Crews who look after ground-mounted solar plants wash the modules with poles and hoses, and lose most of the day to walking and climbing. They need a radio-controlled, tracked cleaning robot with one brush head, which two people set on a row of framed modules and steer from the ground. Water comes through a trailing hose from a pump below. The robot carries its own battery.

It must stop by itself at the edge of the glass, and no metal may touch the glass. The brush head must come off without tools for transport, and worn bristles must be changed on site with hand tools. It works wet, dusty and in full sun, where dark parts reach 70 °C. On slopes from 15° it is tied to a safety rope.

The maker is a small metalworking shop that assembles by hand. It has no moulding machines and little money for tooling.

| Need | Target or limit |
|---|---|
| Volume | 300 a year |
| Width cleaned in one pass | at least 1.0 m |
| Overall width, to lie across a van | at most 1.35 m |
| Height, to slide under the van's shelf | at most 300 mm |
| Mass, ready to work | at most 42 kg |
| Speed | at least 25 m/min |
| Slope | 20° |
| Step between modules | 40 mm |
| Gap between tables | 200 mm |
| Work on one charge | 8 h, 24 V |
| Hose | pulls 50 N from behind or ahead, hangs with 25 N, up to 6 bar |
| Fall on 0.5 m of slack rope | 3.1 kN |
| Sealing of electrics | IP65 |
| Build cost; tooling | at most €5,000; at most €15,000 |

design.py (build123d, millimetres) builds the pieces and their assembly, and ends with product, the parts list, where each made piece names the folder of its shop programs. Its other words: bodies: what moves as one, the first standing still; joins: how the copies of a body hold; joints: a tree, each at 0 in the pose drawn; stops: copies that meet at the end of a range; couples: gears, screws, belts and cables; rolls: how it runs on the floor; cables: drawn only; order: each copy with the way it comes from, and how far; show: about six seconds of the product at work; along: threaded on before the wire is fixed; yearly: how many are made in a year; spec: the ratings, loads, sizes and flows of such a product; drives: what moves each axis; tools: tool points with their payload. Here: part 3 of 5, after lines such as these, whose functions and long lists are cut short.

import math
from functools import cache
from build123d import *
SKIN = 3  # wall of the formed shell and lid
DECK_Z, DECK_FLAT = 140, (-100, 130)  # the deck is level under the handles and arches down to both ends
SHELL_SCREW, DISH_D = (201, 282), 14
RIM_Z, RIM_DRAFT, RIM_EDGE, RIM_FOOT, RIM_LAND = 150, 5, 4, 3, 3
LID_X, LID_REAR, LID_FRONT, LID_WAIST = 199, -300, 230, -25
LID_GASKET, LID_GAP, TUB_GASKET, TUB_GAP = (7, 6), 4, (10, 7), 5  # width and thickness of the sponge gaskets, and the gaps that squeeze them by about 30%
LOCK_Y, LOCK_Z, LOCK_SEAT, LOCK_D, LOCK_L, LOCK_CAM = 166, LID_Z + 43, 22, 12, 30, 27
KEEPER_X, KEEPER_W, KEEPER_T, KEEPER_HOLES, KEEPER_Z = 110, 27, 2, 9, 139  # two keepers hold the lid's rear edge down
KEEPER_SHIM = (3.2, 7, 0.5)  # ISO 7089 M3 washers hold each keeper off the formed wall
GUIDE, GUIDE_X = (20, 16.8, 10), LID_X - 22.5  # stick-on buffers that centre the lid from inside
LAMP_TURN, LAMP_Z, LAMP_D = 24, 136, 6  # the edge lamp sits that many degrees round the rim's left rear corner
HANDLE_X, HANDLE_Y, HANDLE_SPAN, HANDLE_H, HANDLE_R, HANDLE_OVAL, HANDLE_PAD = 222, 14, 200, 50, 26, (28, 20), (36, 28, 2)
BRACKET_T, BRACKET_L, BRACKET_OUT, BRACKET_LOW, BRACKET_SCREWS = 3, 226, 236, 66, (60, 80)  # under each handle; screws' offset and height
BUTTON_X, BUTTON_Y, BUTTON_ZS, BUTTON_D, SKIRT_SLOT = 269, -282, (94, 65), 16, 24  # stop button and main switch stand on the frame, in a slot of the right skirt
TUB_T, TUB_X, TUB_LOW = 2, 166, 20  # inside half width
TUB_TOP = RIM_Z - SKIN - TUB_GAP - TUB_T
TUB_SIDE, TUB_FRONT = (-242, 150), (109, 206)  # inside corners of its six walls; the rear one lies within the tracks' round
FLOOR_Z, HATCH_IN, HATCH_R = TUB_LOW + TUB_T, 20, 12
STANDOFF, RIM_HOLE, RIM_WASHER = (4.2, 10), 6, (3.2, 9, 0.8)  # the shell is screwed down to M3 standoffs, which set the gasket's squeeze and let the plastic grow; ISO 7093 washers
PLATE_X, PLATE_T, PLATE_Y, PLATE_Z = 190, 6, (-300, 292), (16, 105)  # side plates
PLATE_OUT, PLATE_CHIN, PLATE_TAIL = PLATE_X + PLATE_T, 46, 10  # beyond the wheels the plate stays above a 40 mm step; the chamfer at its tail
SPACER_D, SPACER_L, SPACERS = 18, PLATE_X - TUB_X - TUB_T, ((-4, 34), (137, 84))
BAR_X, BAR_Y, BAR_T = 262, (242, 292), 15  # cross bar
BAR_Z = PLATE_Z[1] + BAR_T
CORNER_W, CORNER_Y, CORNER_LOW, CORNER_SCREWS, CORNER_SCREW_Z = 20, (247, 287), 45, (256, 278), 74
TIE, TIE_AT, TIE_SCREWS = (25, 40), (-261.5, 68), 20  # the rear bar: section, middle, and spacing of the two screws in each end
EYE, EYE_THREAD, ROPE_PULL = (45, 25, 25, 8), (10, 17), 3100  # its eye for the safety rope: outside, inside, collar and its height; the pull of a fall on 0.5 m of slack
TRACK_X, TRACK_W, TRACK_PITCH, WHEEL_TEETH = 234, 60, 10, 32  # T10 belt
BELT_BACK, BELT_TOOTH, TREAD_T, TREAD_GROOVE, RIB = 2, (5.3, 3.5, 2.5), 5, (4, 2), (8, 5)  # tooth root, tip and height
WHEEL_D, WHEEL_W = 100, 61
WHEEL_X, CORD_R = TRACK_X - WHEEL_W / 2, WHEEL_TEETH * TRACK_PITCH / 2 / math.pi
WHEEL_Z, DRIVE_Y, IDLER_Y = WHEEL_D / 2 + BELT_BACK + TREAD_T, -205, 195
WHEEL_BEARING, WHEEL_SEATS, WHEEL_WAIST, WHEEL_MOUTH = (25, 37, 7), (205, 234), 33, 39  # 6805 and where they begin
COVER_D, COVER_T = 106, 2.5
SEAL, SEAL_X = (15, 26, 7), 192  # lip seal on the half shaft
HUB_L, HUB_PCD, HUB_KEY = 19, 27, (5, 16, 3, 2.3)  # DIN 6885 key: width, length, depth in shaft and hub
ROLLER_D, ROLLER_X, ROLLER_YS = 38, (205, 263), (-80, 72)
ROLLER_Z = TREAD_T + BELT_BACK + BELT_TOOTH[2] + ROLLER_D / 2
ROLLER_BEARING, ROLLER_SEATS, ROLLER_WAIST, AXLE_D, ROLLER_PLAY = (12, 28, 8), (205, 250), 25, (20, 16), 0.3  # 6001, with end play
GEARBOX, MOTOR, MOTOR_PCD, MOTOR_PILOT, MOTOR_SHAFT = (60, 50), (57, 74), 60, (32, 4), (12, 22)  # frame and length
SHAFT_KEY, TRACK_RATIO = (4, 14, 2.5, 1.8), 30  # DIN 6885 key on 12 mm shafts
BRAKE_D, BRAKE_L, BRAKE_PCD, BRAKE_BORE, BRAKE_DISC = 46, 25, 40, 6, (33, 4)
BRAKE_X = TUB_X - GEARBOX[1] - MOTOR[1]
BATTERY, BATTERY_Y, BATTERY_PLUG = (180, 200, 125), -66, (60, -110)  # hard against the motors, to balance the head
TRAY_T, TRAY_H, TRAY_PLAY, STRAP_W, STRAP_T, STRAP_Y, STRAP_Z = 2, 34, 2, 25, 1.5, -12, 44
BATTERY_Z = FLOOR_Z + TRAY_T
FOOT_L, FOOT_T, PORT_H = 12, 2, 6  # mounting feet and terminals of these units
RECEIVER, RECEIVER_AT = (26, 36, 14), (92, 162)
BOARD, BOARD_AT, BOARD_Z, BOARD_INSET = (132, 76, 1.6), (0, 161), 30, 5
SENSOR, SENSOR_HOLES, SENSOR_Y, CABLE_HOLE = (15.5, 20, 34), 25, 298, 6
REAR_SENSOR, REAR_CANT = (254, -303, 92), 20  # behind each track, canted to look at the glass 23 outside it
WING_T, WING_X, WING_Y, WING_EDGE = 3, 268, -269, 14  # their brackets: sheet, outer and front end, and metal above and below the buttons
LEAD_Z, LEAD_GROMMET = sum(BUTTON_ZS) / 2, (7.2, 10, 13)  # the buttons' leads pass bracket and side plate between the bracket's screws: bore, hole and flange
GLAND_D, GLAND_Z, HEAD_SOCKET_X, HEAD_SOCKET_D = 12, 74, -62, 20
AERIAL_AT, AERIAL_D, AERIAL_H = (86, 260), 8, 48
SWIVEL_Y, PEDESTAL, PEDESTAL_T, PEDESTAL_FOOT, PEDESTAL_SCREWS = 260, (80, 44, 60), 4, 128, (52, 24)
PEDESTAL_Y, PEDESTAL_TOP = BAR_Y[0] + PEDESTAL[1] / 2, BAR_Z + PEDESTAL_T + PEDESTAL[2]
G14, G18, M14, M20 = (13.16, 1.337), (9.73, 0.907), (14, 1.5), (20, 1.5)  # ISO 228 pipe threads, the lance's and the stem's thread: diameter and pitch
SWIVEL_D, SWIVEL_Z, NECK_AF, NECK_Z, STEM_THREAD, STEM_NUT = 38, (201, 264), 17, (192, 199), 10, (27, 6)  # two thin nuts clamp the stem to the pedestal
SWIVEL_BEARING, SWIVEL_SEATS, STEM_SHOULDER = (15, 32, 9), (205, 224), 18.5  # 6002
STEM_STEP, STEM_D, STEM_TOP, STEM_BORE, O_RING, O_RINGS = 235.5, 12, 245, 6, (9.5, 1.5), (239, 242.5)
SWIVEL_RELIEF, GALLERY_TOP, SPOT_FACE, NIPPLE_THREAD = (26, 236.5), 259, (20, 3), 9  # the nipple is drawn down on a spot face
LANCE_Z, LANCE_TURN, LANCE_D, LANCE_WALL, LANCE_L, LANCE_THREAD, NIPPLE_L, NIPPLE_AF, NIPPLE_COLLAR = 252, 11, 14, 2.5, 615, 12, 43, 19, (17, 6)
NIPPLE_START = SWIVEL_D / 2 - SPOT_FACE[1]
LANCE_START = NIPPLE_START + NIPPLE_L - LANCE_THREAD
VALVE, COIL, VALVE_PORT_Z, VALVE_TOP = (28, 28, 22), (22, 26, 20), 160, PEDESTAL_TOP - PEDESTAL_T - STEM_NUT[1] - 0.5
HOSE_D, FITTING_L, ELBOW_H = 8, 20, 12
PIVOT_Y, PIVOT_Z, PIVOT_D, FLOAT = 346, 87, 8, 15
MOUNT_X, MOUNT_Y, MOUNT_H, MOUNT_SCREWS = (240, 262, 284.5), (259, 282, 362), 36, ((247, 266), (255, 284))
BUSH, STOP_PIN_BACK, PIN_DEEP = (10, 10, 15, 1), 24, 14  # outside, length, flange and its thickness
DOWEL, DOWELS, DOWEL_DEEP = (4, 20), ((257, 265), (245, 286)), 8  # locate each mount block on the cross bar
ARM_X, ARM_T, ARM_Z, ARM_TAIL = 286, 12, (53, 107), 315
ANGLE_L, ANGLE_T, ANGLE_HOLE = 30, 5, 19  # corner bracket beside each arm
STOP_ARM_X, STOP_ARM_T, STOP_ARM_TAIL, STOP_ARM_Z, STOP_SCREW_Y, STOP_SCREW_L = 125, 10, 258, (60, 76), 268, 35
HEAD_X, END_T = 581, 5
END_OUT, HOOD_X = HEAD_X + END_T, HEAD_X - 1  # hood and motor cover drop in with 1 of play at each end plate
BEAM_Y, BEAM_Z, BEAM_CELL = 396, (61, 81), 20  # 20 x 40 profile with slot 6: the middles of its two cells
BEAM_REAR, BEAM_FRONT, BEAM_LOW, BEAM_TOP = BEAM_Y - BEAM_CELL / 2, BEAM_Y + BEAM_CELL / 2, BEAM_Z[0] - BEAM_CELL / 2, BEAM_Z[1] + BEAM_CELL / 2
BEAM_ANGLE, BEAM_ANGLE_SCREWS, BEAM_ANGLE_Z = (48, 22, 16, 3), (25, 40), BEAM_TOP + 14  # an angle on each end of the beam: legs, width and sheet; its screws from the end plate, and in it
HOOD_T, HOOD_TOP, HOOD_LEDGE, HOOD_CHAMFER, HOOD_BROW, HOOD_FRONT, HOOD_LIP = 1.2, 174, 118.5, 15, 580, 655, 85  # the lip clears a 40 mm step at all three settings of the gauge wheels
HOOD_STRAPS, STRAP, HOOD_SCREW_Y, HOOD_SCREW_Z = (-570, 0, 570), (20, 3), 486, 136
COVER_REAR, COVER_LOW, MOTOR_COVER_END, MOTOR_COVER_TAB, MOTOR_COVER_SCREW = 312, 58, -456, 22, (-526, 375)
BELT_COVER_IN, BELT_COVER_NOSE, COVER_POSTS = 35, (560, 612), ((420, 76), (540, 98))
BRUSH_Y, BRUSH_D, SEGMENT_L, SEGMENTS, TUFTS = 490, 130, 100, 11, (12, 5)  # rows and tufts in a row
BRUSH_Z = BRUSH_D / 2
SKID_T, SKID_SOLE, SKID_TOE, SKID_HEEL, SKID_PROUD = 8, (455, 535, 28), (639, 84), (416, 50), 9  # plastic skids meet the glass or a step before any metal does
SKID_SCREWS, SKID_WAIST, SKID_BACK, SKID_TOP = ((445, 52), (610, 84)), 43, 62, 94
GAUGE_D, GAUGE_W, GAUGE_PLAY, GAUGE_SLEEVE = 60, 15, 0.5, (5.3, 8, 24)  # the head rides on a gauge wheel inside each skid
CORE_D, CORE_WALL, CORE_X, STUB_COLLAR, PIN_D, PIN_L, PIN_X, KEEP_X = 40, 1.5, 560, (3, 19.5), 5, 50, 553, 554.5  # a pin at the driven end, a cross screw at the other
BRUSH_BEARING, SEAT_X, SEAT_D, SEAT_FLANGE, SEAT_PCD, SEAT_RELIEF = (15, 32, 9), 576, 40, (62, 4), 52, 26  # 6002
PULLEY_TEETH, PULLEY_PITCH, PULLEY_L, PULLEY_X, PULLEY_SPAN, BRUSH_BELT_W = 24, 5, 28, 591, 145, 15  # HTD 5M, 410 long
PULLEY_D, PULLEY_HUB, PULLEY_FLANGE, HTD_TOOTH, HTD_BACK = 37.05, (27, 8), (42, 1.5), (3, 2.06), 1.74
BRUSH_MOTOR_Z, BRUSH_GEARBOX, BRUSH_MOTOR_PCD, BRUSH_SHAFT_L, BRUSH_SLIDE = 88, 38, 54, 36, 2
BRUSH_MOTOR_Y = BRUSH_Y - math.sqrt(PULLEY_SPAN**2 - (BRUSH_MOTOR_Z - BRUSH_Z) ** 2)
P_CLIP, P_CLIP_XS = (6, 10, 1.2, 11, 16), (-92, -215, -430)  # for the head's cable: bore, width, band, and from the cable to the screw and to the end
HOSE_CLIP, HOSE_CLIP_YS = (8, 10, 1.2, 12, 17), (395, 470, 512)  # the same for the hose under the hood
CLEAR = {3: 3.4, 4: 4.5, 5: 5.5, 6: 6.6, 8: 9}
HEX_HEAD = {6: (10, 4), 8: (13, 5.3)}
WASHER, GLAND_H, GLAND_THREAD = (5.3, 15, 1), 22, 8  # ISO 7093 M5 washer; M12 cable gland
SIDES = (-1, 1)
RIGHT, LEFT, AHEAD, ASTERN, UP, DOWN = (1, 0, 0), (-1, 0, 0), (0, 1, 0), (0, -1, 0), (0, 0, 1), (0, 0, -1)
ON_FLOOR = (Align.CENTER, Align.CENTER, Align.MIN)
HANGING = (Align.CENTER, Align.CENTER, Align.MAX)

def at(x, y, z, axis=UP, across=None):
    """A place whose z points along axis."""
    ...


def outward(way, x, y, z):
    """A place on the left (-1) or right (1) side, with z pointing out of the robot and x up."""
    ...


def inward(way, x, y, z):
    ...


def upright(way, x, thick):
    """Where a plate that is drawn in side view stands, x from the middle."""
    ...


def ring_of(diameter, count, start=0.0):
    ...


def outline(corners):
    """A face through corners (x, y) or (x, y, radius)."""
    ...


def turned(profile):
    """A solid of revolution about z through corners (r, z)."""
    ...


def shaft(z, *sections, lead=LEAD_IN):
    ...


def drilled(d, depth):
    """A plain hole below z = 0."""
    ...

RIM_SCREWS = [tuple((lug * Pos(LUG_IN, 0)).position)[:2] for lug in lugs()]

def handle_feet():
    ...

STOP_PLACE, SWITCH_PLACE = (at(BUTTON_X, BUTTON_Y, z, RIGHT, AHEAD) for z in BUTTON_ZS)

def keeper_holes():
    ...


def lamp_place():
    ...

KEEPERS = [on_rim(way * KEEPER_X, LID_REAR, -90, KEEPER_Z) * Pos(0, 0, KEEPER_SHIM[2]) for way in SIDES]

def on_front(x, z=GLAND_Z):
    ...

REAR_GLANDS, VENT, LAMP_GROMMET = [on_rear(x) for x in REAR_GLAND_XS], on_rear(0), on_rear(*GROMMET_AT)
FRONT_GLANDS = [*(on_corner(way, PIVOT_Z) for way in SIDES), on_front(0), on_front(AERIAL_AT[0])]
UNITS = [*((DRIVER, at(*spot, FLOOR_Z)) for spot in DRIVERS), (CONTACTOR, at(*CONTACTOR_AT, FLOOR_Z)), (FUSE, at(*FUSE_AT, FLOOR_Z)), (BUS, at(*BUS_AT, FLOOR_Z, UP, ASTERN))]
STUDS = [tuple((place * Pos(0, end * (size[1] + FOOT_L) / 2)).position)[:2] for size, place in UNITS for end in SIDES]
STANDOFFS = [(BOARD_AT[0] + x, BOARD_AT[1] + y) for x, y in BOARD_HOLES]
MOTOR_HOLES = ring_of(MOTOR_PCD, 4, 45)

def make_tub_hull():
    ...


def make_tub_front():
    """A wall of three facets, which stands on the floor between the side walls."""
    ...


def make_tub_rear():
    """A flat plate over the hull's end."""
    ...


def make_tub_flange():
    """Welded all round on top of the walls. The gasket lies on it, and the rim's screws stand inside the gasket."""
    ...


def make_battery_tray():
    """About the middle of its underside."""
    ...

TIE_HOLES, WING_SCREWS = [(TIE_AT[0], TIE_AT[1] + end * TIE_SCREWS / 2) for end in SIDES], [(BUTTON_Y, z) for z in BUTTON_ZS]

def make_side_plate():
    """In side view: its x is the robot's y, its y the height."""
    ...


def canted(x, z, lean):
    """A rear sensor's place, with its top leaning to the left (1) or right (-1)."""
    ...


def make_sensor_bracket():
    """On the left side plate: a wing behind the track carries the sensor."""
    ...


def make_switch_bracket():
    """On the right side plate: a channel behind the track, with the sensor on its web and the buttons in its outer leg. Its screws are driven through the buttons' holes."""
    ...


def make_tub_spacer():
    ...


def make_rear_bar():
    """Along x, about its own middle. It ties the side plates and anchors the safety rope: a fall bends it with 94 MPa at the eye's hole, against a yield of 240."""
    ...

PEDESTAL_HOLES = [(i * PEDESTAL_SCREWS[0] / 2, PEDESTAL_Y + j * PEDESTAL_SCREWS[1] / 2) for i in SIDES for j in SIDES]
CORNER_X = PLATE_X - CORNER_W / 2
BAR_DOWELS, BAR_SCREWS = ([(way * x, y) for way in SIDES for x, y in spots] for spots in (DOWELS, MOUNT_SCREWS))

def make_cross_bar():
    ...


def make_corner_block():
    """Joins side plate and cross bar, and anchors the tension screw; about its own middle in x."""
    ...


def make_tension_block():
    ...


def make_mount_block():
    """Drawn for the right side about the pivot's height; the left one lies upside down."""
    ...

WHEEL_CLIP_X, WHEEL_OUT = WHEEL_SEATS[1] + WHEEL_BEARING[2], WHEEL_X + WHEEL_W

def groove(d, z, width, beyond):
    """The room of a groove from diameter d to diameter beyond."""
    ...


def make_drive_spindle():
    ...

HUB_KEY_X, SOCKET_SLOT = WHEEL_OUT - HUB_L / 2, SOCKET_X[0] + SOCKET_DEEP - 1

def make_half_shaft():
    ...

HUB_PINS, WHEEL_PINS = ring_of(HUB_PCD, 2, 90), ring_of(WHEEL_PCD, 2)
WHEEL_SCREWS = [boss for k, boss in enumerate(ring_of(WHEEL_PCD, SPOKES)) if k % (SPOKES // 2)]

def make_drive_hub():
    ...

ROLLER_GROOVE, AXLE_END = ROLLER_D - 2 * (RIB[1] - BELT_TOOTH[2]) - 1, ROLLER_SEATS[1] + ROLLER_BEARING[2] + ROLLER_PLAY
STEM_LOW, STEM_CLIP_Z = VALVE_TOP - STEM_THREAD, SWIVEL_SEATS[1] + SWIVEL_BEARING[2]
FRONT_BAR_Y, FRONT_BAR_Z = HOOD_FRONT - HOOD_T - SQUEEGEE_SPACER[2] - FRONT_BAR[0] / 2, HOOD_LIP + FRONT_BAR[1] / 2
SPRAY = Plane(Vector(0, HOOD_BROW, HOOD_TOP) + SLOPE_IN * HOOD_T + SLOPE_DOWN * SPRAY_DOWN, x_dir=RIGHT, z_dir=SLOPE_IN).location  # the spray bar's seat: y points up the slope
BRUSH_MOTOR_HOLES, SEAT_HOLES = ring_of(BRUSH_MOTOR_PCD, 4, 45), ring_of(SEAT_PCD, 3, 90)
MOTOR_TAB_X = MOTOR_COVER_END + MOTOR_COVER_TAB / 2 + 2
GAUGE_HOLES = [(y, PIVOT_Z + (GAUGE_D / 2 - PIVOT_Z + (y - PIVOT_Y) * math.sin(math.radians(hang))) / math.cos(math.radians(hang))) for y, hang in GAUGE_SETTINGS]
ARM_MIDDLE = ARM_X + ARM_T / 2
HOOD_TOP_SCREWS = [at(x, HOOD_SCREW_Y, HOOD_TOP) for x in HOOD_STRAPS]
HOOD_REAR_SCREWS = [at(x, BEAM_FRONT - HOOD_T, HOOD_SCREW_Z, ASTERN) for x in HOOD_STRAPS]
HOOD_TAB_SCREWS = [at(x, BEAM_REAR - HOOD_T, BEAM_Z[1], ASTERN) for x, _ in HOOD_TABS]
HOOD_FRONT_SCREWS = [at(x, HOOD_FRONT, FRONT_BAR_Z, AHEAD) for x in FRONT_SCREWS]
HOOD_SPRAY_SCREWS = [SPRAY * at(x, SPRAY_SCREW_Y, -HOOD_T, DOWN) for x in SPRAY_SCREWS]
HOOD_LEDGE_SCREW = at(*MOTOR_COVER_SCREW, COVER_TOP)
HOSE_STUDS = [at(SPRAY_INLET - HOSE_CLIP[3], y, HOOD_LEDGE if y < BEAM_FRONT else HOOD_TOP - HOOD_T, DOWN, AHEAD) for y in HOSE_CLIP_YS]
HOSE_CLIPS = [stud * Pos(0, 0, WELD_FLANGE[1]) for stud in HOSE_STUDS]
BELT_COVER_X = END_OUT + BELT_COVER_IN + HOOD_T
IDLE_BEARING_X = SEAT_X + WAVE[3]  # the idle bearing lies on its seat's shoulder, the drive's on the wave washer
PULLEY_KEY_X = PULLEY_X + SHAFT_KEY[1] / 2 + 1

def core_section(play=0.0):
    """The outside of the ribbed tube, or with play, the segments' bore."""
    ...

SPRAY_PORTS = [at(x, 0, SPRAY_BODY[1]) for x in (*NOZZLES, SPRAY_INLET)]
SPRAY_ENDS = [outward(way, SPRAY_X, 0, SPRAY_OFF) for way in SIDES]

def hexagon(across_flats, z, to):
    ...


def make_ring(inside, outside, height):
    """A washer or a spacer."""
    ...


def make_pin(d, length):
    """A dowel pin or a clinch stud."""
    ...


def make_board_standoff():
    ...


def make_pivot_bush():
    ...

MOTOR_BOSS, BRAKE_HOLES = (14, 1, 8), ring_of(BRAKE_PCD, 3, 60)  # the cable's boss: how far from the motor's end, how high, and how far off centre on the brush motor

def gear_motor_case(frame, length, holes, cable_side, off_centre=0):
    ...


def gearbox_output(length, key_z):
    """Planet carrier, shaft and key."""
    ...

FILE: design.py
def make_brake_disc():
    with BuildPart() as disc:
        add(shaft(0.05, (BRAKE_DISC[0], BRAKE_DISC[1] + 0.05), (10.5, 8), lead=0))
        with BuildSketch():
            Circle(BRAKE_BORE / 2)
            with Locations((BRAKE_BORE - 0.5, 0)):
                Rectangle(BRAKE_BORE, BRAKE_BORE, mode=Mode.SUBTRACT)
        extrude(amount=8, mode=Mode.SUBTRACT)
    return disc.part


def make_brush_motor():
    with BuildPart() as motor:
        add(gear_motor_case(MOTOR[0], BRUSH_GEARBOX, BRUSH_MOTOR_HOLES, AHEAD, MOTOR_BOSS[2]))
    return motor.part


def make_brush_output():
    with BuildPart() as output:
        add(gearbox_output(BRUSH_SHAFT_L, PULLEY_KEY_X - HEAD_X))
    return output.part


def make_pulley(flanged):
    """The motor's has flanges and guides the belt. The roller's has none, and slides into the belt."""
    (hub, hub_l), (flange, t), r = PULLEY_HUB, PULLEY_FLANGE, PULLEY_D / 2
    with BuildPart() as pulley:
        add(shaft(0, (hub, hub_l), (PULLEY_D, PULLEY_L), lead=0))
        with BuildSketch(Plane.XY.offset(hub_l)):
            with PolarLocations(r, PULLEY_TEETH):
                SlotOverall(2 * HTD_TOOTH[1] + 0.2, HTD_TOOTH[0] + 0.2)
        extrude(amount=PULLEY_L - hub_l, mode=Mode.SUBTRACT)
        if flanged:
            with Locations((0, 0, hub_l), (0, 0, PULLEY_L - t)):
                Cylinder(flange / 2, t, align=ON_FLOOR)
        Hole(MOTOR_SHAFT[0] / 2)
        Box(MOTOR_SHAFT[0] / 2 + SHAFT_KEY[3], SHAFT_KEY[0], PULLEY_L, align=(Align.MIN, Align.CENTER, Align.MIN), mode=Mode.SUBTRACT)
        with Locations(at(0, hub / 2, hub_l / 2, AHEAD)):
            add(drilled(5, hub / 2), mode=Mode.SUBTRACT)
    return pulley.part


def round_belt(span, pitch_r, r, spacing, phase):
    """Places at even spacing round a belt over two like wheels, r from their axes, with y pointing outward."""
    half, places = span + math.pi * pitch_r, []
    for k in range(round(2 * half / spacing)):
        back, s = divmod((phase + k * spacing) % (2 * half), half)
        turn = -math.degrees(max(s - span, 0) / pitch_r)
        places.append(Pos(span / 2, 0) * Rot(0, 0, 180 * back) * Pos(min(s, span) - span / 2, 0) * Rot(0, 0, turn) * Pos(0, r))
    return places


def belt_band(span, inside, outside):
    with BuildSketch(mode=Mode.PRIVATE) as band:
        with Locations((span / 2, 0)):
            SlotCenterToCenter(span, 2 * outside)
            SlotCenterToCenter(span, 2 * inside, mode=Mode.SUBTRACT)
    return band.face()

def make_track_belt():
    """In side view, about the drive wheel's axis and the belt's middle."""
    span, land, (root, tip, high) = IDLER_Y - DRIVE_Y, WHEEL_D / 2, BELT_TOOTH
    with BuildPart() as belt:
        with BuildSketch():
            add(belt_band(span, land, land + BELT_BACK))
            with Locations(*round_belt(span, CORD_R, land, TRACK_PITCH, TRACK_PITCH / 2)):
                Polygon((-tip / 2, -high), (tip / 2, -high), (root / 2, 0), (root / 2, 1), (-root / 2, 1), (-root / 2, 0), align=None)
        extrude(amount=TRACK_W / 2, both=True)
        extrude(belt_band(span, land - RIB[1], land + 1), amount=RIB[0] / 2, both=True)
    return belt.part


def make_track_tread():
    span, back = IDLER_Y - DRIVE_Y, WHEEL_D / 2 + BELT_BACK
    with BuildPart() as tread:
        with BuildSketch():
            add(belt_band(span, back, back + TREAD_T))
            with Locations(*round_belt(span, CORD_R, back + TREAD_T, 2 * TRACK_PITCH, TRACK_PITCH / 2)):
                Rectangle(TREAD_GROOVE[0], 2 * TREAD_GROOVE[1], mode=Mode.SUBTRACT)
        extrude(amount=TRACK_W / 2, both=True)
    return tread.part


BRUSH_BELT_TILT = math.asin((BRUSH_Z - BRUSH_MOTOR_Z) / PULLEY_SPAN)


def make_brush_belt():
    pitch_r = PULLEY_TEETH * PULLEY_PITCH / 2 / math.pi
    with BuildPart() as belt:
        with BuildSketch():
            add(belt_band(PULLEY_SPAN, PULLEY_D / 2, PULLEY_D / 2 + HTD_BACK))
            with Locations(*round_belt(PULLEY_SPAN, pitch_r, PULLEY_D / 2 + HTD_TOOTH[0] / 2 - HTD_TOOTH[1], PULLEY_PITCH, pitch_r * BRUSH_BELT_TILT)):
                Circle(HTD_TOOTH[0] / 2)
        extrude(amount=BRUSH_BELT_W / 2, both=True)
    return belt.part


def make_brush_segment():
    """Rows of tufts that wind round a sleeve."""
    rows, tufts = TUFTS
    spacing = SEGMENT_L / tufts
    with BuildPart() as segment:
        Cylinder(CORE_D / 2 + 5, SEGMENT_L)
        with Locations(*[Rot(0, 0, 360 / rows * (row + k / tufts)) * at(CORE_D / 2, 0, (k + 0.25 + row % 2 / 2) * spacing - SEGMENT_L / 2, RIGHT) for row in range(rows) for k in range(tufts)]):
            Cone(2, spacing / 4, math.sqrt(BRUSH_Z**2 - (spacing / 4) ** 2) - CORE_D / 2, align=ON_FLOOR)
        extrude(core_section(0.2), amount=SEGMENT_L, both=True, mode=Mode.SUBTRACT)
    return segment.part


# ---------------------------------------------------------------- Bought: handles, lock and head mount
def make_handle():
    half, rise = HANDLE_SPAN / 2, HANDLE_H - HANDLE_OVAL[1] / 2
    with BuildPart() as handle:
        with BuildLine(Plane.YZ) as bow:
            FilletPolyline((-half, 0), (-half, rise), (half, rise), (half, 0), radius=HANDLE_R)
        with BuildSketch():
            with Locations((0, -half)):
                Ellipse(HANDLE_OVAL[0] / 2, HANDLE_OVAL[1] / 2)
        sweep(path=bow.wire())
        with Locations(*[at(0, end * half, 0, DOWN) for end in SIDES]):
            add(drilled(6, 14), mode=Mode.SUBTRACT)
    return handle.part


def make_lid_guide():
    base, top, high = GUIDE
    with BuildPart() as guide:
        Cone(top / 2, base / 2, high, align=HANGING)
    return guide.part


def make_lock():
    with BuildPart() as lock:
        add(turned([(0, -LOCK_L), (LOCK_D / 2, -LOCK_L), (LOCK_D / 2, 0), (8.5, 0), (8.5, 1.5), (7, 3), (0, 3)]))
        add(shaft(3, (10.1, 1), (8.06, -LOCK_L), lead=0), mode=Mode.SUBTRACT)
    return lock.part


CAM_Z, CAM_T, CAM_W, CAM_RAMP, CAM_PLAY = -LOCK_L - 0.1, 4, (18, 14), 2.5, 2
CAM_HEEL = TUB_FRONT[1] - HATCH_IN - LOCK_Y - CAM_PLAY


def make_lock_plug():
    with BuildPart() as plug:
        add(shaft(CAM_Z, (8, 1.05), (10, 3), lead=0))
        with Locations((0, 0, CAM_Z)):
            Box(5.6, 5.6, CAM_T, align=HANGING)
        with Locations((0, 0, 3)):
            Box(1.2, 5, 8, align=HANGING, mode=Mode.SUBTRACT)
        with Locations(at(0, 0, CAM_Z - CAM_T, DOWN)):
            add(drilled(4, 9), mode=Mode.SUBTRACT)
    return plug.part


def make_lock_cam():
    """Its toe reaches under the shell's flange, and its heel on the hatch's edge keeps the lid's tongues in the keepers."""
    grip, (hub, toe), crank = RIM_Z - SKIN - LOCK_Z, (w / 2 for w in CAM_W), CAM_HEEL - CAM_T
    with BuildPart() as cam:
        with BuildSketch(Plane.YZ):
            add(outline([(-hub, CAM_Z), (CAM_HEEL, CAM_Z, CAM_T), (CAM_HEEL, grip), (LOCK_CAM, grip), (LOCK_CAM, grip - CAM_T), (crank, grip - CAM_T, CAM_T), (crank, CAM_Z - CAM_T, 1), (-hub, CAM_Z - CAM_T)]))
        extrude(amount=hub, both=True)
        extrude(outline([(-hub, -hub, 6), (hub, -hub, 6), (hub, hub), (toe, crank), (toe, LOCK_CAM), (-toe, LOCK_CAM), (-toe, crank), (-hub, hub)]), amount=grip - CAM_T, mode=Mode.INTERSECT)
        with BuildSketch(Plane.XZ.offset(-LOCK_CAM)):  # ramps draw the lid onto its gasket
            for way in SIDES:
                add(outline([(way * 1.5, grip), (way * toe, grip - CAM_RAMP), (way * toe, grip)]))
        extrude(amount=LOCK_CAM - CAM_HEEL, mode=Mode.SUBTRACT)
        with Locations((0, 0, CAM_Z)):
            Box(5.6, 5.6, CAM_T, align=HANGING, mode=Mode.SUBTRACT)
    return cam.part


PLUNGER_L, PLUNGER_TRAVEL = 26, 8


def make_plunger():
    with BuildPart() as plunger:
        add(shaft(-ARM_T, (12, PLUNGER_L)))
        add(hexagon(14, 0, 6))
        add(shaft(-ARM_T, (PIVOT_D, PLUNGER_L - 8), (5.05, PLUNGER_L), lead=0), mode=Mode.SUBTRACT)
    return plunger.part


def make_plunger_pin():
    with BuildPart() as pin:
        add(shaft(-ARM_T - PLUNGER_TRAVEL, (PIVOT_D - 0.03, 4), (5, PLUNGER_L), (9, PLUNGER_L + 7)))
        with Locations(Location((-9, 0, PLUNGER_L + 4))):  # the pull ring hangs down
            Torus(10, 1.2)
    return pin.part


def make_corner_bracket():
    """About its corner, with its legs along +x and -y."""
    with BuildPart() as bracket:
        with BuildSketch():
            add(outline([(0, 0), (ANGLE_L, 0), (ANGLE_L, -ANGLE_T), (ANGLE_T, -ANGLE_L), (0, -ANGLE_L)]))
        extrude(amount=BEAM_CELL, both=True)
        with Locations((ANGLE_T, -ANGLE_T, 0)):
            Box(ANGLE_L, ANGLE_L, 2 * BEAM_CELL - 5, align=(Align.MIN, Align.MAX, Align.CENTER), mode=Mode.SUBTRACT)
        with Locations(*[place for z in SIDES for place in (at(ANGLE_HOLE, 0, z * BEAM_CELL / 2, AHEAD), at(0, -ANGLE_HOLE, z * BEAM_CELL / 2, LEFT))]):
            add(drilled(CLEAR[5], ANGLE_T), mode=Mode.SUBTRACT)
    return bracket.part


def make_gauge_wheel():
    r, hub, side = GAUGE_D / 2, GAUGE_SLEEVE[1] / 2 + 0.05, [(GAUGE_SLEEVE[1], 0), (GAUGE_SLEEVE[1] + 1, 5), (GAUGE_D / 2 - 9, 5), (GAUGE_D / 2 - 8, 0.5)]
    with BuildPart() as wheel:
        add(turned([(hub, 0), *side, (r, 0.5, 4), (r, GAUGE_W - 0.5, 4), *((x, GAUGE_W - z) for x, z in side[::-1]), (hub, GAUGE_W)]))
    return wheel.part


def make_rope_eye():
    """Its ring turns on its bolt toward the pull, and is drawn as one with it"""
    (outside, inside, collar, high), (d, length) = EYE, EYE_THREAD
    with BuildPart() as eye:
        add(shaft(-length, (d, 0), (collar, high), lead=1))
        with Locations(at(0, 0, outside / 2 + 1, AHEAD)):
            Torus((outside + inside) / 4, (outside - inside) / 4)
    return eye.part


# ---------------------------------------------------------------- Bought: water fittings
LANCE_BORE, COUPLER_L = LANCE_D - 2 * LANCE_WALL, 42


def make_nipple():
    with BuildPart() as nipple:
        add(shaft(-NIPPLE_THREAD, (M14[0], 0), (NIPPLE_AF, NIPPLE_L - NIPPLE_COLLAR[1]), (NIPPLE_COLLAR[0], NIPPLE_L)))
        add(hexagon(NIPPLE_AF, SPOT_FACE[1] + 0.5, NIPPLE_L - NIPPLE_COLLAR[1]))
        add(shaft(NIPPLE_L, (LANCE_D + 0.1, NIPPLE_L - LANCE_THREAD), (STEM_BORE, -NIPPLE_THREAD), lead=0), mode=Mode.SUBTRACT)
    return nipple.part


def make_coupler():
    with BuildPart() as coupler:
        add(shaft(0, (22, 12), (18, 17), (25, 21), (24, COUPLER_L), lead=1))
        add(groove(23, 23, 1.5, 26), mode=Mode.SUBTRACT)  # grip ring of the sleeve
        add(hexagon(22, 2, 11))
        add(shaft(0, (M14[0], LANCE_THREAD), (LANCE_BORE, COUPLER_L - 18), (12, COUPLER_L), lead=0), mode=Mode.SUBTRACT)
    return coupler.part


VALVE_OUT = VALVE_PORT_Z - VALVE_TOP
COLLET = ((13, FITTING_L - 3), (10, FITTING_L - 1.5), (12, FITTING_L))  # body and release ring of a push-in fitting


def make_valve():
    """An angle valve, drawn open: it hangs from its inlet, with its outlet toward +y and its coil below."""
    with BuildPart() as valve:
        Box(*VALVE, align=HANGING)
        with Locations((0, 0, -VALVE[2])):
            Box(*COIL, align=HANGING)
        fillet(valve.edges().filter_by(Axis.Z), 2)
        add(shaft(0, (G14[0], -STEM_THREAD - 1), (STEM_BORE, VALVE_OUT - STEM_BORE), lead=0), mode=Mode.SUBTRACT)
        with Locations(at(0, VALVE[1] / 2, VALVE_OUT, AHEAD)):
            add(shaft(0, (G18[0], -7), (STEM_BORE - 1, -VALVE[1] / 2), lead=0), mode=Mode.SUBTRACT)
    return valve.part


def make_hose_fitting():
    with BuildPart() as fitting:
        add(shaft(-6, (G18[0], 0), *COLLET, lead=0))
        add(hexagon(13, 0, 6))
        add(shaft(FITTING_L, (HOSE_D, 5), (5, -6), lead=0), mode=Mode.SUBTRACT)
    return fitting.part


ELBOW_ARM = at(0, 0, ELBOW_H, AHEAD)


def make_hose_elbow():
    with BuildPart() as elbow:
        add(shaft(-6, (G18[0], 0), (11, ELBOW_H), lead=0))
        add(hexagon(13, 0, 5))
        with Locations(ELBOW_ARM):
            add(shaft(-6, *COLLET, lead=0))
            add(shaft(FITTING_L, (HOSE_D, 5), (5, -3), lead=0), mode=Mode.SUBTRACT)
        with Locations((0, 0, ELBOW_H)):
            add(drilled(5, ELBOW_H + 6), mode=Mode.SUBTRACT)
    return elbow.part


def make_nozzle():
    with BuildPart() as nozzle:
        add(shaft(-5.5, (G18[0], 0), (9, 12)))
        add(hexagon(12, 0, 6))
        add(shaft(-5.5, (4, 9), (1.2, 12), lead=0), mode=Mode.SUBTRACT)
        with Locations((0, 0, 12)):
            Box(12, 1.5, 1.5, align=HANGING, mode=Mode.SUBTRACT)
    return nozzle.part


def make_screw_plug():
    with BuildPart() as plug:
        add(shaft(-8, (G18[0], 0), (14, 3)))
        add(hexagon(5, -2, 3), mode=Mode.SUBTRACT)
    return plug.part


# ---------------------------------------------------------------- Bought: electrics
CONTACTOR_PORTS, FUSE_PORTS = {"in": (-11, -9), "out": (-11, 9), "coil": (12, 9)}, {"in": (0, -12), "control": (0, 0), "out": (0, 12)}
BUS_PORTS = {"plus": (0, 32), "minus": (0, 20), "right driver": (0, 7), "board": (0, -6), "brush driver": (0, -19), "left driver": (0, -32)}
PLUG_BODY, STOP_DEEP, SOCKET_IN, SOCKET_OUT, HEAD_PLUG_L = (24, 14, 12), 34, 16, 12, 42


def make_unit(size, ports):
    """A case with two feet, and its terminals on top."""
    with BuildPart() as unit:
        Box(*size, align=ON_FLOOR)
        fillet(unit.edges().filter_by(Axis.Z), 2)
        with BuildSketch():
            RectangleRounded(size[0] - 6, size[1] + 2 * FOOT_L, 2)
            with Locations(*[(0, end * (size[1] + FOOT_L) / 2) for end in SIDES]):
                Circle(CLEAR[4] / 2, mode=Mode.SUBTRACT)
        extrude(amount=FOOT_T)
        with Locations(*[(x, y, size[2]) for x, y in ports.values()]):
            Box(16, 10, PORT_H, align=ON_FLOOR)
    return unit.part


def make_receiver():
    with BuildPart() as receiver:
        Box(*RECEIVER, align=ON_FLOOR)
        fillet(receiver.edges().filter_by(Axis.Z), 2)
    return receiver.part


def make_battery():
    with BuildPart() as battery:
        Box(*BATTERY, align=ON_FLOOR)
        fillet(battery.edges().filter_by(Axis.Z), 6)
        with Locations((BATTERY_PLUG[0], BATTERY_PLUG[1] - BATTERY_Y, BATTERY[2])):
            Box(20, 10, 10, align=HANGING, mode=Mode.SUBTRACT)
    return battery.part


def make_battery_plug():
    with BuildPart() as plug:
        Box(*PLUG_BODY, align=ON_FLOOR)
        Box(20, 10, 9, align=HANGING)
    return plug.part


def make_battery_strap():
    """Over the battery, through the tray's slots and back onto itself."""
    side, top, t, bar = BATTERY[0] / 2, BATTERY_Z + BATTERY[2], STRAP_T, STRAP_Z + 2
    wall, rim = side + TRAY_PLAY + TRAY_T, FLOOR_Z + TRAY_H + 4
    half = [(side + t, top + t), (side + t, top - 20), (side + 2 * t, top - 20), (side + 2 * t, rim + 15), (wall + t, rim), (wall + t, bar - t), (side, bar - t), (side, top)]
    with BuildPart() as strap:
        with BuildSketch(Plane.XZ):
            add(outline(half + [(-x, z) for x, z in half[::-1]]))
            for way in SIDES:
                add(outline([(way * x, z) for x, z in ((side + t, bar), (wall, bar), (wall, rim), (side + t, rim + 15))]), mode=Mode.SUBTRACT)
        extrude(amount=STRAP_W / 2, both=True)
    return strap.part


def make_gland():
    with BuildPart() as gland:
        add(turned([(3.5, -GLAND_THREAD), (GLAND_D / 2, -GLAND_THREAD), (GLAND_D / 2, 5.5), (8.4, 5.5), (8.4, 17, 4), (GLAND_D / 2, GLAND_H), (3.5, GLAND_H)]))
        add(hexagon(15, 0, 3.5))
        Hole(3.5)
    return gland.part


def make_vent():
    """A membrane under its cap lets the tub breathe as it warms and cools, and keeps water out."""
    with BuildPart() as vent:
        add(shaft(-GLAND_THREAD, (GLAND_D, 0), (16, 8)))
        add(hexagon(16, 0, 3))
        with Locations(at(0, 0, -GLAND_THREAD, DOWN)):
            add(drilled(7, GLAND_THREAD + 4), mode=Mode.SUBTRACT)
    return vent.part


def make_grommet(inside, hole, flange, wall):
    with BuildPart() as grommet:
        add(shaft(-wall - 1.5, (flange, -wall), (hole, 0), (flange, 1.5)))
        Hole(inside / 2)
    return grommet.part


def make_cable_bush():
    with BuildPart() as bush:  # lines the way through the cross bar; the valve's coil keeps its flange down
        add(shaft(-BAR_T - 2 * PEDESTAL_T - 1, (CABLE_HOLE + 0.8, 0), (CABLE_HOLE + 5, 3.5)))
        Hole(2.5)
    return bush.part


def make_panel_switch(d):
    """A bezel, a threaded barrel and the potted contact block."""
    with BuildPart() as switch:
        add(shaft(-STOP_DEEP, (d - 2, -14), (d, 0), (d + 3, 2)))
        add(shaft(2, (d - 6, -3), (d - 3, -5), lead=0), mode=Mode.SUBTRACT)
    return switch.part


def make_stop_head():
    with BuildPart() as head:
        add(turned([(0, -5), (BUTTON_D / 2 - 1.5, -5), (BUTTON_D / 2 - 1.5, -3), (BUTTON_D / 2 - 3, -3), (BUTTON_D / 2 - 3, 7), (9, 7), (9, 12), (15, 14), (15, 22, 5), (0, 22)]))
    return head.part


def make_switch_button():
    with BuildPart() as button:
        add(shaft(-5, (BUTTON_D - 3, -3), (BUTTON_D - 6, 2), lead=0))
    return button.part


def make_head_socket():
    with BuildPart() as socket:
        add(shaft(-SOCKET_IN, (HEAD_SOCKET_D, 0), (HEAD_SOCKET_D + 6, 3), (HEAD_SOCKET_D, SOCKET_OUT)))
    return socket.part


def make_head_plug():
    with BuildPart() as plug:
        add(shaft(3, (HEAD_SOCKET_D + 5, 16), (HEAD_SOCKET_D - 1, 32), (14, HEAD_PLUG_L), lead=1))
        with Locations((0, 0, SOCKET_OUT)):
            add(drilled(HEAD_SOCKET_D, SOCKET_OUT), mode=Mode.SUBTRACT)
    return plug.part


def make_sensor():
    """On its mounting face, with x up; it looks down through the window."""
    deep, wide, high = SENSOR
    with BuildPart() as sensor:
        Box(high, wide, deep, align=ON_FLOOR)
        chamfer(sensor.edges().filter_by(Axis.X), 1)
        with Locations(*[(end * SENSOR_HOLES / 2, 0, deep) for end in SIDES]):
            CounterBoreHole(3.2 / 2, 3, 3)
        with Locations((-high / 2, 0, deep / 2)):
            Box(1, wide - 6, deep - 6, mode=Mode.SUBTRACT)
    return sensor.part


LAMP_DEEP = 12


def make_lamp():
    with BuildPart() as lamp:
        add(shaft(-LAMP_DEEP, (LAMP_D, 0), (LAMP_D + 2, 1.5)))
    return lamp.part


def make_aerial():
    with BuildPart() as aerial:
        add(turned([(0, -BAR_T), (3, -BAR_T), (3, 0), (AERIAL_D / 2, 0), (AERIAL_D / 2, AERIAL_H, 3), (0, AERIAL_H)]))
        add(hexagon(AERIAL_D + 2, 0, 5))
    return aerial.part


# ---------------------------------------------------------------- Layout: where the copies of each piece stand, left before right. Most come in along their own z.
HOME, FLIP = Location(), Rot(180, 0, 0)
WHEELS = [outward(way, 0, y, WHEEL_Z) for way in SIDES for y in (DRIVE_Y, IDLER_Y)]
DRIVES, IDLERS = WHEELS[0::2], WHEELS[1::2]
ROLLERS = [outward(way, 0, y, ROLLER_Z) for way in SIDES for y in ROLLER_YS]
ROLLER_ENDS = [outward(way, 0, BRUSH_Y, BRUSH_Z) for way in SIDES]
BRUSH_MOTOR = outward(-1, 0, BRUSH_MOTOR_Y, BRUSH_MOTOR_Z)
PULLEYS = [BRUSH_MOTOR, ROLLER_ENDS[0]]
SWIVEL = Pos(0, SWIVEL_Y, 0)
LANCE = SWIVEL * Rot(0, 0, LANCE_TURN - 90) * at(0, 0, LANCE_Z, RIGHT, AHEAD)
SENSORS = [place for way in SIDES for place in (canted(way * REAR_SENSOR[0], REAR_SENSOR[2], way), outward(way, MOUNT_X[2], SENSOR_Y, PIVOT_Z))]
GAUGES = [inward(way, HEAD_X, *GAUGE_HOLES[0]) for way in SIDES]
SENSOR_SCREWS = [(end * SENSOR_HOLES / 2, 0) for end in SIDES]
STOP_TIP = PIVOT_Z + (PLATE_Z[1] - PIVOT_Z - (PIVOT_Y - STOP_SCREW_Y + HEX_HEAD[6][0] / 2) * math.sin(math.radians(FLOAT))) / math.cos(math.radians(FLOAT))
ANGLE_X = ARM_X + ARM_T


def along(places, *zs, spots=((0, 0),), flip=False):
    """Places that far along the axes of others."""
    return [place * Pos(x, y, z) * (FLIP if flip else HOME) for place in places for z in zs for x, y in spots]


def both(x, spots, facing=outward):
    return [facing(way, x, y, z) for way in SIDES for y, z in spots]


TAB_SCREWS = [*HOOD_TAB_SCREWS, at(MOTOR_TAB_X, BEAM_REAR - HOOD_T, BEAM_Z[1], ASTERN)]
ANGLE_SCREWS = [at(way * (ANGLE_X + ANGLE_HOLE), BEAM_REAR - ANGLE_T, z, ASTERN) for way in SIDES for z in BEAM_Z]
STRAP_SCREWS = [at(x, BEAM_FRONT + STRAP[1], z, AHEAD) for x in HOOD_STRAPS for z in BEAM_Z]
STOP_ARM_HOLES, ARM_HOLES = ([at(way * x, BEAM_FRONT, z, AHEAD) for way in SIDES for z in BEAM_Z] for x in (STOP_ARM_X, ARM_MIDDLE))
P_CLIPS = [at(x, BEAM_Y, BEAM_TOP) for x in P_CLIP_XS]
BEAM_ANGLE_NUTS = [at(way * (HEAD_X - x), BEAM_Y, BEAM_TOP) for way in SIDES for x in BEAM_ANGLE_SCREWS]
BRUSH_BEARINGS = [end * Pos(0, 0, x) for end, x in zip(ROLLER_ENDS, (SEAT_X, IDLE_BEARING_X))]

# All screws are stainless and have a locking patch; those that pass the tub's wall, and the flanges there, are set in sealant. Product's list names only their size
SCREWS = {  # standard, thread, length, places
    "Inner spacer screw": ("ISO7380", 6, 10, both(TUB_X, SPACERS, inward)),
    "Outer spacer screw": ("ISO4762", 6, 16, both(PLATE_OUT, SPACERS)),
    "Rear bar screw": ("ISO7380", 6, 25, both(PLATE_OUT, TIE_HOLES)),
    "Sensor bracket screw": ("ISO4762", 4, 8, both(PLATE_OUT + WING_T, WING_SCREWS)),
    "Corner screw": ("ISO4762", 6, 20, both(PLATE_OUT, [(y, CORNER_SCREW_Z) for y in CORNER_SCREWS])),
    "Cross bar screw": ("ISO10642", 6, 25, [at(way * CORNER_X, y, BAR_Z) for way in SIDES for y in CORNER_SCREWS]),
    "Mount screw": ("ISO4762", 6, 50, [at(x, y, PLATE_Z[1] - MOUNT_H, DOWN) for x, y in BAR_SCREWS]),
    "Track motor screw": ("ISO4762", 5, 40, along(DRIVES, PLATE_OUT, spots=MOTOR_HOLES)),
    "Brake screw": ("ISO4762", 3, 30, along(DRIVES, BRAKE_X - BRAKE_L, spots=BRAKE_HOLES, flip=True)),
    "Idler screw": ("ISO4017", 8, 40, along(IDLERS, PLATE_X - CORNER_W, flip=True)),
    "Tension screw": ("ISO4017", 6, 70, [at(way * CORNER_X, CORNER_Y[1], WHEEL_Z, AHEAD) for way in SIDES]),  # threaded to the head
    "Axle screw": ("ISO4762", 8, 16, along(ROLLERS, PLATE_X, flip=True)),
    "Roller screw": ("ISO7380", 5, 10, along(ROLLERS, AXLE_END + WASHER[2])),
    "Wheel screw": ("ISO7380", 5, 16, along(WHEELS, WHEEL_OUT + COVER_T, spots=WHEEL_SCREWS)),
    "Hub screw": ("ISO7380", 4, 10, along(DRIVES, WHEEL_OUT + COVER_T, spots=ring_of(HUB_PCD, 4, 45))),
    "Half shaft screw": ("ISO7380", 5, 12, along(DRIVES, WHEEL_OUT + COVER_T)),
    "Board screw": ("ISO4762", 3, 5, [at(x, y, BOARD_Z + BOARD[2]) for x, y in STANDOFFS]),
    "Sensor screw": ("ISO4762", 3, 18, along(SENSORS, SENSOR[0] - 3, spots=SENSOR_SCREWS)),
    "Pedestal screw": ("ISO4762", 5, 30, [at(x, y, PLATE_Z[1], DOWN) for x, y in PEDESTAL_HOLES]),
    "Handle screw": ("ISO4762", 6, 20, [at(x, y, DECK_Z - SKIN - BRACKET_T, DOWN) for x, y in handle_feet()]),
    "Bracket screw": ("ISO7380", 6, 10, both(PLATE_OUT + BRACKET_T, [(HANDLE_Y + end * BRACKET_SCREWS[0], BRACKET_SCREWS[1]) for end in SIDES])),
    "Shell screw": ("ISO7380", 4, 12, [at(way * SHELL_SCREW[0], SHELL_SCREW[1], BAR_Z + SKIN) for way in SIDES]),
    "Rim screw": ("ISO7380", 3, 8, [at(x, y, RIM_Z + RIM_WASHER[2]) for x, y in RIM_SCREWS]),
    "Cam screw": ("ISO7380", 4, 8, [at(0, LOCK_Y, LOCK_Z + CAM_Z - CAM_T, DOWN)]),
    "Segment screw": ("ISO4762", 4, 50, [at(KEEP_X, BRUSH_Y, BRUSH_Z + CORE_D / 2)]),
    "Beam screw": ("ISO7380", 5, 16, both(END_OUT, [(BEAM_Y, z) for z in BEAM_Z])),
    "Front bar screw": ("ISO7380", 5, 16, both(END_OUT, [(FRONT_BAR_Y, FRONT_BAR_Z)])),
    "Arm screw": ("ISO4762", 5, 16, both(ANGLE_X + ANGLE_T, [(BEAM_REAR - ANGLE_HOLE, z) for z in BEAM_Z])),
    "Corner bracket screw": ("ISO4762", 5, 10, ANGLE_SCREWS),
    "Stop arm screw": ("ISO7380", 5, 30, along(STOP_ARM_HOLES, WASHER[2])),
    "Arm tie screw": ("ISO7380", 5, 30, along(ARM_HOLES, WASHER[2])),
    "Stop screw": ("ISO4017", 6, STOP_SCREW_L, [at(way * STOP_ARM_X, STOP_SCREW_Y, STOP_TIP - HEX_HEAD[6][1]) for way in SIDES]),
    "Strap screw": ("ISO7380", 5, 8, STRAP_SCREWS),
    "Tab screw": ("ISO7380", 5, 6, TAB_SCREWS),
    "Cable clip screw": ("ISO7380", 4, 8, along(P_CLIPS, 2 * P_CLIP[2])),
    "Beam angle screw": ("ISO7380", 4, 8, along(BEAM_ANGLE_NUTS, BEAM_ANGLE[3])),
    "End plate screw": ("ISO7380", 4, 10, both(END_OUT, [(BEAM_Y, BEAM_ANGLE_Z)])),
    "Skid screw": ("ISO7380", 4, 12, both(HEAD_X - SKID_T, SKID_SCREWS, inward)),
    "Gauge screw": ("ISO7380", 5, 30, along(GAUGES, GAUGE_SLEEVE[2] + WASHER[2])),
    "Hood screw": ("ISO7380", 4, 8, [*HOOD_TOP_SCREWS, *HOOD_REAR_SCREWS]),
    "Ledge screw": ("ISO7380", 3, 5, [HOOD_LEDGE_SCREW]),
    "Squeegee screw": ("ISO7380", 4, 12, HOOD_FRONT_SCREWS),
    "Spray bar screw": ("ISO7380", 4, 6, HOOD_SPRAY_SCREWS),
    "Seat screw": ("ISO7380", 4, 10, along(ROLLER_ENDS, END_OUT + SEAT_FLANGE[1], spots=ring_of(SEAT_PCD, 3))),
    "Brush motor screw": ("ISO4762", 5, 16, along([BRUSH_MOTOR], END_OUT, spots=BRUSH_MOTOR_HOLES)),
    "Belt cover screw": ("ISO7380", 4, 8, [outward(-1, BELT_COVER_X, y, z) for y, z in COVER_POSTS]),
}

PLACES = {name: places for name, (*_, places) in SCREWS.items()} | {
    # Tub and frame
    "Tub hull": [HOME], "Tub front": [HOME], "Tub rear": [HOME], "Tub flange": [Pos(0, 0, TUB_TOP)],
    "Rim standoff": [at(x, y, TUB_TOP) for x, y in RIM_SCREWS], "Rim washer": [at(x, y, RIM_Z) for x, y in RIM_SCREWS],
    "Battery tray": [at(0, BATTERY_Y, FLOOR_Z)],
    "Clinch stud": [at(x, y, TUB_LOW) for x, y in STUDS],
    "Board standoff": [at(x, y, TUB_LOW) for x, y in STANDOFFS],
    "Side plate": [upright(way, PLATE_X, PLATE_T) for way in SIDES],
    "Tub spacer": both(TUB_X + TUB_T, SPACERS),
    "Rear bar": [Pos(0, *TIE_AT)], "Rope eye": [at(0, TIE_AT[0] - TIE[0] / 2, TIE_AT[1], ASTERN)],
    "Sensor bracket": [HOME], "Switch bracket": [HOME], "Lead grommet": [outward(1, PLATE_OUT + WING_T, BUTTON_Y, LEAD_Z)],
    "Cross bar": [HOME],
    "Corner block": [Pos(way * CORNER_X, 0, 0) for way in SIDES],
    "Tension block": [Pos(way * CORNER_X, 0, 0) for way in SIDES],
    "Mount block": [at(0, 0, PIVOT_Z, (0, 0, way), (way, 0, 0)) for way in SIDES],
    "Mount dowel": [at(x, y, PLATE_Z[1] - DOWEL_DEEP) for x, y in BAR_DOWELS],
    "Pivot bush": both(MOUNT_X[2], [(PIVOT_Y, PIVOT_Z)]),
    "Stop pin": both(MOUNT_X[2] - PIN_DEEP, [(PIVOT_Y - STOP_PIN_BACK, PIVOT_Z)]),
    # Running gear
    "Drive spindle": DRIVES, "Half shaft": DRIVES, "Drive hub": DRIVES, "Idler axle": IDLERS, "Wheel": WHEELS, "Roller": ROLLERS, "Roller axle": ROLLERS,
    "Lip seal": along(DRIVES, SEAL_X + SEAL[2], flip=True),

    "Hub key": along(DRIVES, HUB_KEY_X),
    "Track motor": along(DRIVES, TUB_X), "Track rotor": along(DRIVES, TUB_X), "Track gearbox output": along(DRIVES, TUB_X),
    "Brake": along(DRIVES, BRAKE_X, flip=True), "Brake disc": along(DRIVES, BRAKE_X, flip=True),
    "Wheel inner ring": along(WHEELS, *WHEEL_SEATS), "Wheel outer ring": along(WHEELS, *WHEEL_SEATS),
    "Wheel circlip": along(WHEELS, WHEEL_CLIP_X),
    "Wheel cover": along(WHEELS, WHEEL_OUT),
    "Hub pin": along(DRIVES, WHEEL_OUT + COVER_T, spots=HUB_PINS), "Wheel pin": along(DRIVES, WHEEL_OUT + COVER_T, spots=WHEEL_PINS),
    "Roller inner ring": along(ROLLERS, *ROLLER_SEATS), "Roller outer ring": along(ROLLERS, *ROLLER_SEATS),
    "Roller washer": along(ROLLERS, AXLE_END),
    "Track belt": [at(way * TRACK_X, DRIVE_Y, WHEEL_Z, RIGHT, AHEAD) for way in SIDES],
    "Track tread": [at(way * TRACK_X, DRIVE_Y, WHEEL_Z, RIGHT, AHEAD) for way in SIDES],
    # Electrics
    "Motor driver": [place for _, place in UNITS[:3]], "Contactor": [UNITS[3][1]], "Fuse": [UNITS[4][1]], "Distribution block": [UNITS[5][1]],
    "Stud nut": [at(x, y, FLOOR_Z + FOOT_T) for x, y in STUDS],
    "Control board": [at(*BOARD_AT, BOARD_Z)],
    "Radio receiver": [at(*RECEIVER_AT, FLOOR_Z)],
    "Aerial": [at(*AERIAL_AT, BAR_Z)],
    "Battery": [at(0, BATTERY_Y, BATTERY_Z)],
    "Battery plug": [at(*BATTERY_PLUG, BATTERY_Z + BATTERY[2])],
    "Battery strap": [Pos(0, STRAP_Y, 0)],
    "Cable gland": REAR_GLANDS + FRONT_GLANDS,
    "Vent": [VENT],
    "Gland nut": along([*REAR_GLANDS, *FRONT_GLANDS, VENT], -TUB_T, flip=True),
    "Grommet": [LAMP_GROMMET],
    "Stop button": [STOP_PLACE], "Stop button head": [STOP_PLACE], "Stop button nut": along([STOP_PLACE], -WING_T, flip=True),
    "Main switch": [SWITCH_PLACE], "Main switch button": [SWITCH_PLACE], "Main switch nut": along([SWITCH_PLACE], -WING_T, flip=True),
    "Head socket": [on_front(HEAD_SOCKET_X)], "Head plug": [on_front(HEAD_SOCKET_X)], "Head socket nut": along([on_front(HEAD_SOCKET_X)], -TUB_T, flip=True),
    "Edge sensor": SENSORS,
    "Edge lamp": [lamp_place()], "Lamp nut": along([lamp_place()], -SKIN - 0.15, flip=True),
    "Cable bush": [at(0, SWIVEL_Y, BAR_Z + 2 * PEDESTAL_T)],
    # Shell and lid
    "Shell": [HOME], "Lid": [HOME],
    "Lid gasket": [Pos(0, 0, RIM_Z)], "Tub gasket": [Pos(0, 0, RIM_Z - SKIN - TUB_GASKET[1])],
    "Handle pad": [at(x, y, DECK_Z) for x, y in handle_feet()], "Handle": [at(way * HANDLE_X, HANDLE_Y, DECK_Z + HANDLE_PAD[2]) for way in SIDES],
    "Handle bracket": [at(0, HANDLE_Y, 0, UP, (way, 0, 0)) for way in SIDES],
    "Lid keeper": KEEPERS, "Lid guide": [at(way * GUIDE_X, LID_WAIST, RIM_Z, DOWN) for way in SIDES],
    "Keeper stud": along(keeper_holes(), KEEPER_SHIM[2] + KEEPER_T, flip=True), "Keeper shim": keeper_holes(), "Keeper nut": along(keeper_holes(), -SKIN, flip=True),
    "Lock": [at(0, LOCK_Y, LOCK_Z)], "Lock plug": [at(0, LOCK_Y, LOCK_Z)], "Lock cam": [at(0, LOCK_Y, LOCK_Z)], "Lock nut": [at(0, LOCK_Y, LOCK_Z - SKIN, DOWN)],
    # Swivel and lance
    "Pedestal": [HOME], "Pedestal foot": [Pos(0, 0, BAR_Z)], "Pedestal nut": [at(x, y, BAR_Z + 2 * PEDESTAL_T) for x, y in PEDESTAL_HOLES],
    "Water valve": [at(0, SWIVEL_Y, VALVE_TOP)],
    "Swivel stem": [SWIVEL], "Swivel body": [SWIVEL * Rot(0, 0, LANCE_TURN - 90)],
    "Stem nut": along([SWIVEL], PEDESTAL_TOP - PEDESTAL_T - STEM_NUT[1], PEDESTAL_TOP),
    "Swivel inner ring": along([SWIVEL], *SWIVEL_SEATS), "Swivel outer ring": along([SWIVEL], *SWIVEL_SEATS),
    "Swivel spacer": along([SWIVEL], SWIVEL_SEATS[0] + SWIVEL_BEARING[2]),
    "Stem circlip": along([SWIVEL], STEM_CLIP_Z), "Swivel circlip": along([SWIVEL], SWIVEL_SEATS[0], flip=True),
    "O-ring": along([SWIVEL], *O_RINGS),
    "Lance nipple": along([LANCE], NIPPLE_START), "Lance": along([LANCE], LANCE_START), "Hose coupler": along([LANCE], LANCE_START + LANCE_L - LANCE_THREAD),
    "Hose fitting": [at(0, SWIVEL_Y + VALVE[1] / 2, VALVE_PORT_Z, AHEAD)], "Hose elbow": [SPRAY * SPRAY_PORTS[-1]],
    # Head
    "Beam": [Pos(0, BEAM_Y, sum(BEAM_Z) / 2)],
    "Rear slot nut": along(TAB_SCREWS, -HOOD_T) + along(ANGLE_SCREWS, -ANGLE_T), "Front slot nut": along(STRAP_SCREWS, -STRAP[1]),
    "Top slot nut": P_CLIPS + BEAM_ANGLE_NUTS, "Cable clip": P_CLIPS, "Beam angle": [at(0, BEAM_Y, 0, UP, (way, 0, 0)) for way in SIDES],
    "Hose clip": HOSE_CLIPS, "Hose stud": HOSE_STUDS, "Hose nut": along(HOSE_CLIPS, 2 * HOSE_CLIP[2]),
    "Rear squeegee": [Pos(0, BEAM_Y, 0)],
    "Left end plate": [upright(-1, HEAD_X, END_T)], "Right end plate": [upright(1, HEAD_X, END_T)],
    "Skid": [upright(way, HEAD_X - SKID_T, SKID_T) for way in SIDES],
    "Gauge sleeve": GAUGES, "Gauge wheel": along(GAUGES, SKID_T + GAUGE_PLAY), "Gauge washer": along(GAUGES, GAUGE_SLEEVE[2]),
    "Head arm": [upright(way, ARM_X, ARM_T) for way in SIDES], "Arm washer": ARM_HOLES,
    "Corner bracket": [at(way * ANGLE_X, BEAM_REAR, sum(BEAM_Z) / 2, (0, 0, way), (way, 0, 0)) for way in SIDES],
    "Plunger": both(ANGLE_X, [(PIVOT_Y, PIVOT_Z)]), "Plunger pin": both(ANGLE_X, [(PIVOT_Y, PIVOT_Z)]),
    "Stop arm": [upright(way, STOP_ARM_X - STOP_ARM_T / 2, STOP_ARM_T) for way in SIDES],
    "Stop arm washer": STOP_ARM_HOLES, "Stop nut": [at(way * STOP_ARM_X, STOP_SCREW_Y, STOP_ARM_Z[1]) for way in SIDES],
    "Front bar": [Pos(0, FRONT_BAR_Y, FRONT_BAR_Z)],
    "Front squeegee": [at(0, HOOD_FRONT - HOOD_T, 0, ASTERN)], "Squeegee spacer": along(HOOD_FRONT_SCREWS, -HOOD_T, flip=True),
    "Hood": [HOME], "Motor cover": [HOME], "Belt cover": [HOME],
    "Hood strap": [Pos(x, 0, 0) for x in HOOD_STRAPS],
    "Strap nut": along([screw for pair in zip(HOOD_TOP_SCREWS, HOOD_REAR_SCREWS) for screw in pair], -HOOD_T - STRAP[1], flip=True),
    "Clinch nut": [at(*MOTOR_COVER_SCREW, HOOD_LEDGE, DOWN)],
    "Cover post": [outward(-1, END_OUT, y, z) for y, z in COVER_POSTS],
    "Spray bar": [SPRAY], "Nozzle": [SPRAY * port for port in SPRAY_PORTS[:-1]], "Screw plug": [SPRAY * end for end in SPRAY_ENDS],
    "Brush core": ROLLER_ENDS[1:], "Drive stub": ROLLER_ENDS[:1], "Idle stub": ROLLER_ENDS[1:], "Bearing seat": ROLLER_ENDS,
    "Brush segment": along(ROLLER_ENDS[1:], *[(k - (SEGMENTS - 1) / 2) * SEGMENT_L for k in range(SEGMENTS)]),
    "Spring pin": [at(-PIN_X, BRUSH_Y, BRUSH_Z + PIN_L / 2)], "Segment nut": [at(KEEP_X, BRUSH_Y, BRUSH_Z - CORE_D / 2, DOWN)],  # their ends stand out of the core and keep the segments on
    "Brush inner ring": BRUSH_BEARINGS, "Brush outer ring": BRUSH_BEARINGS, "Wave washer": along(BRUSH_BEARINGS[:1], BRUSH_BEARING[2]),
    "Brush motor": along([BRUSH_MOTOR], HEAD_X), "Brush gearbox output": along([BRUSH_MOTOR], HEAD_X),
    "Pulley": along(PULLEYS[:1], PULLEY_X), "Roller pulley": along(PULLEYS[1:], PULLEY_X), "Pulley key": along(PULLEYS[1:], PULLEY_KEY_X),
    "Pulley set screw": [place * at(0, MOTOR_SHAFT[0] / 2 + 8, PULLEY_X + PULLEY_HUB[1] / 2, AHEAD) for place in PULLEYS],
    "Brush belt": [at(-PULLEY_X - (PULLEY_HUB[1] + PULLEY_L) / 2, BRUSH_MOTOR_Y, BRUSH_MOTOR_Z, RIGHT, (0, math.cos(BRUSH_BELT_TILT), math.sin(BRUSH_BELT_TILT)))],
}


def copies_of(name, piece):
    return [place * piece for place in PLACES[name]]


if __name__ == "__main__":
    assembly = Compound(children=[
        *copies_of("Tub hull", make_tub_hull()),  # Tub hull
        *copies_of("Tub front", make_tub_front()),  # Tub front
        *copies_of("Tub rear", make_tub_rear()),  # Tub rear
        *copies_of("Tub flange", make_tub_flange()),  # Tub flange
        *copies_of("Rim standoff", make_ring(3, *STANDOFF)),  # Rim standoff
        *copies_of("Rim washer", make_ring(*RIM_WASHER)),  # Rim washer
        *copies_of("Battery tray", make_battery_tray()),  # Battery tray
        *copies_of("Clinch stud", make_pin(4, 10)),  # Clinch stud
        *copies_of("Board standoff", make_board_standoff()),  # Board standoff
        *copies_of("Side plate", make_side_plate()),  # Side plate
        *copies_of("Tub spacer", make_tub_spacer()),  # Tub spacer
        *copies_of("Rear bar", make_rear_bar()),  # Rear bar
        *copies_of("Rope eye", make_rope_eye()),  # Rope eye
        *copies_of("Sensor bracket", make_sensor_bracket()),  # Sensor bracket
        *copies_of("Switch bracket", make_switch_bracket()),  # Switch bracket
        *copies_of("Cross bar", make_cross_bar()),  # Cross bar
        *copies_of("Corner block", make_corner_block()),  # Corner block
        *copies_of("Tension block", make_tension_block()),  # Tension block
        *copies_of("Mount block", make_mount_block()),  # Mount block
        *copies_of("Mount dowel", make_pin(*DOWEL)),  # Mount dowel
        *copies_of("Pivot bush", make_pivot_bush()),  # Pivot bush
        *copies_of("Stop pin", make_pin(PIVOT_D, 20)),  # Stop pin
        *copies_of("Drive spindle", make_drive_spindle()),  # Drive spindle
        *copies_of("Half shaft", make_half_shaft()),  # Half shaft
        *copies_of("Drive hub", make_drive_hub()),  # Drive hub
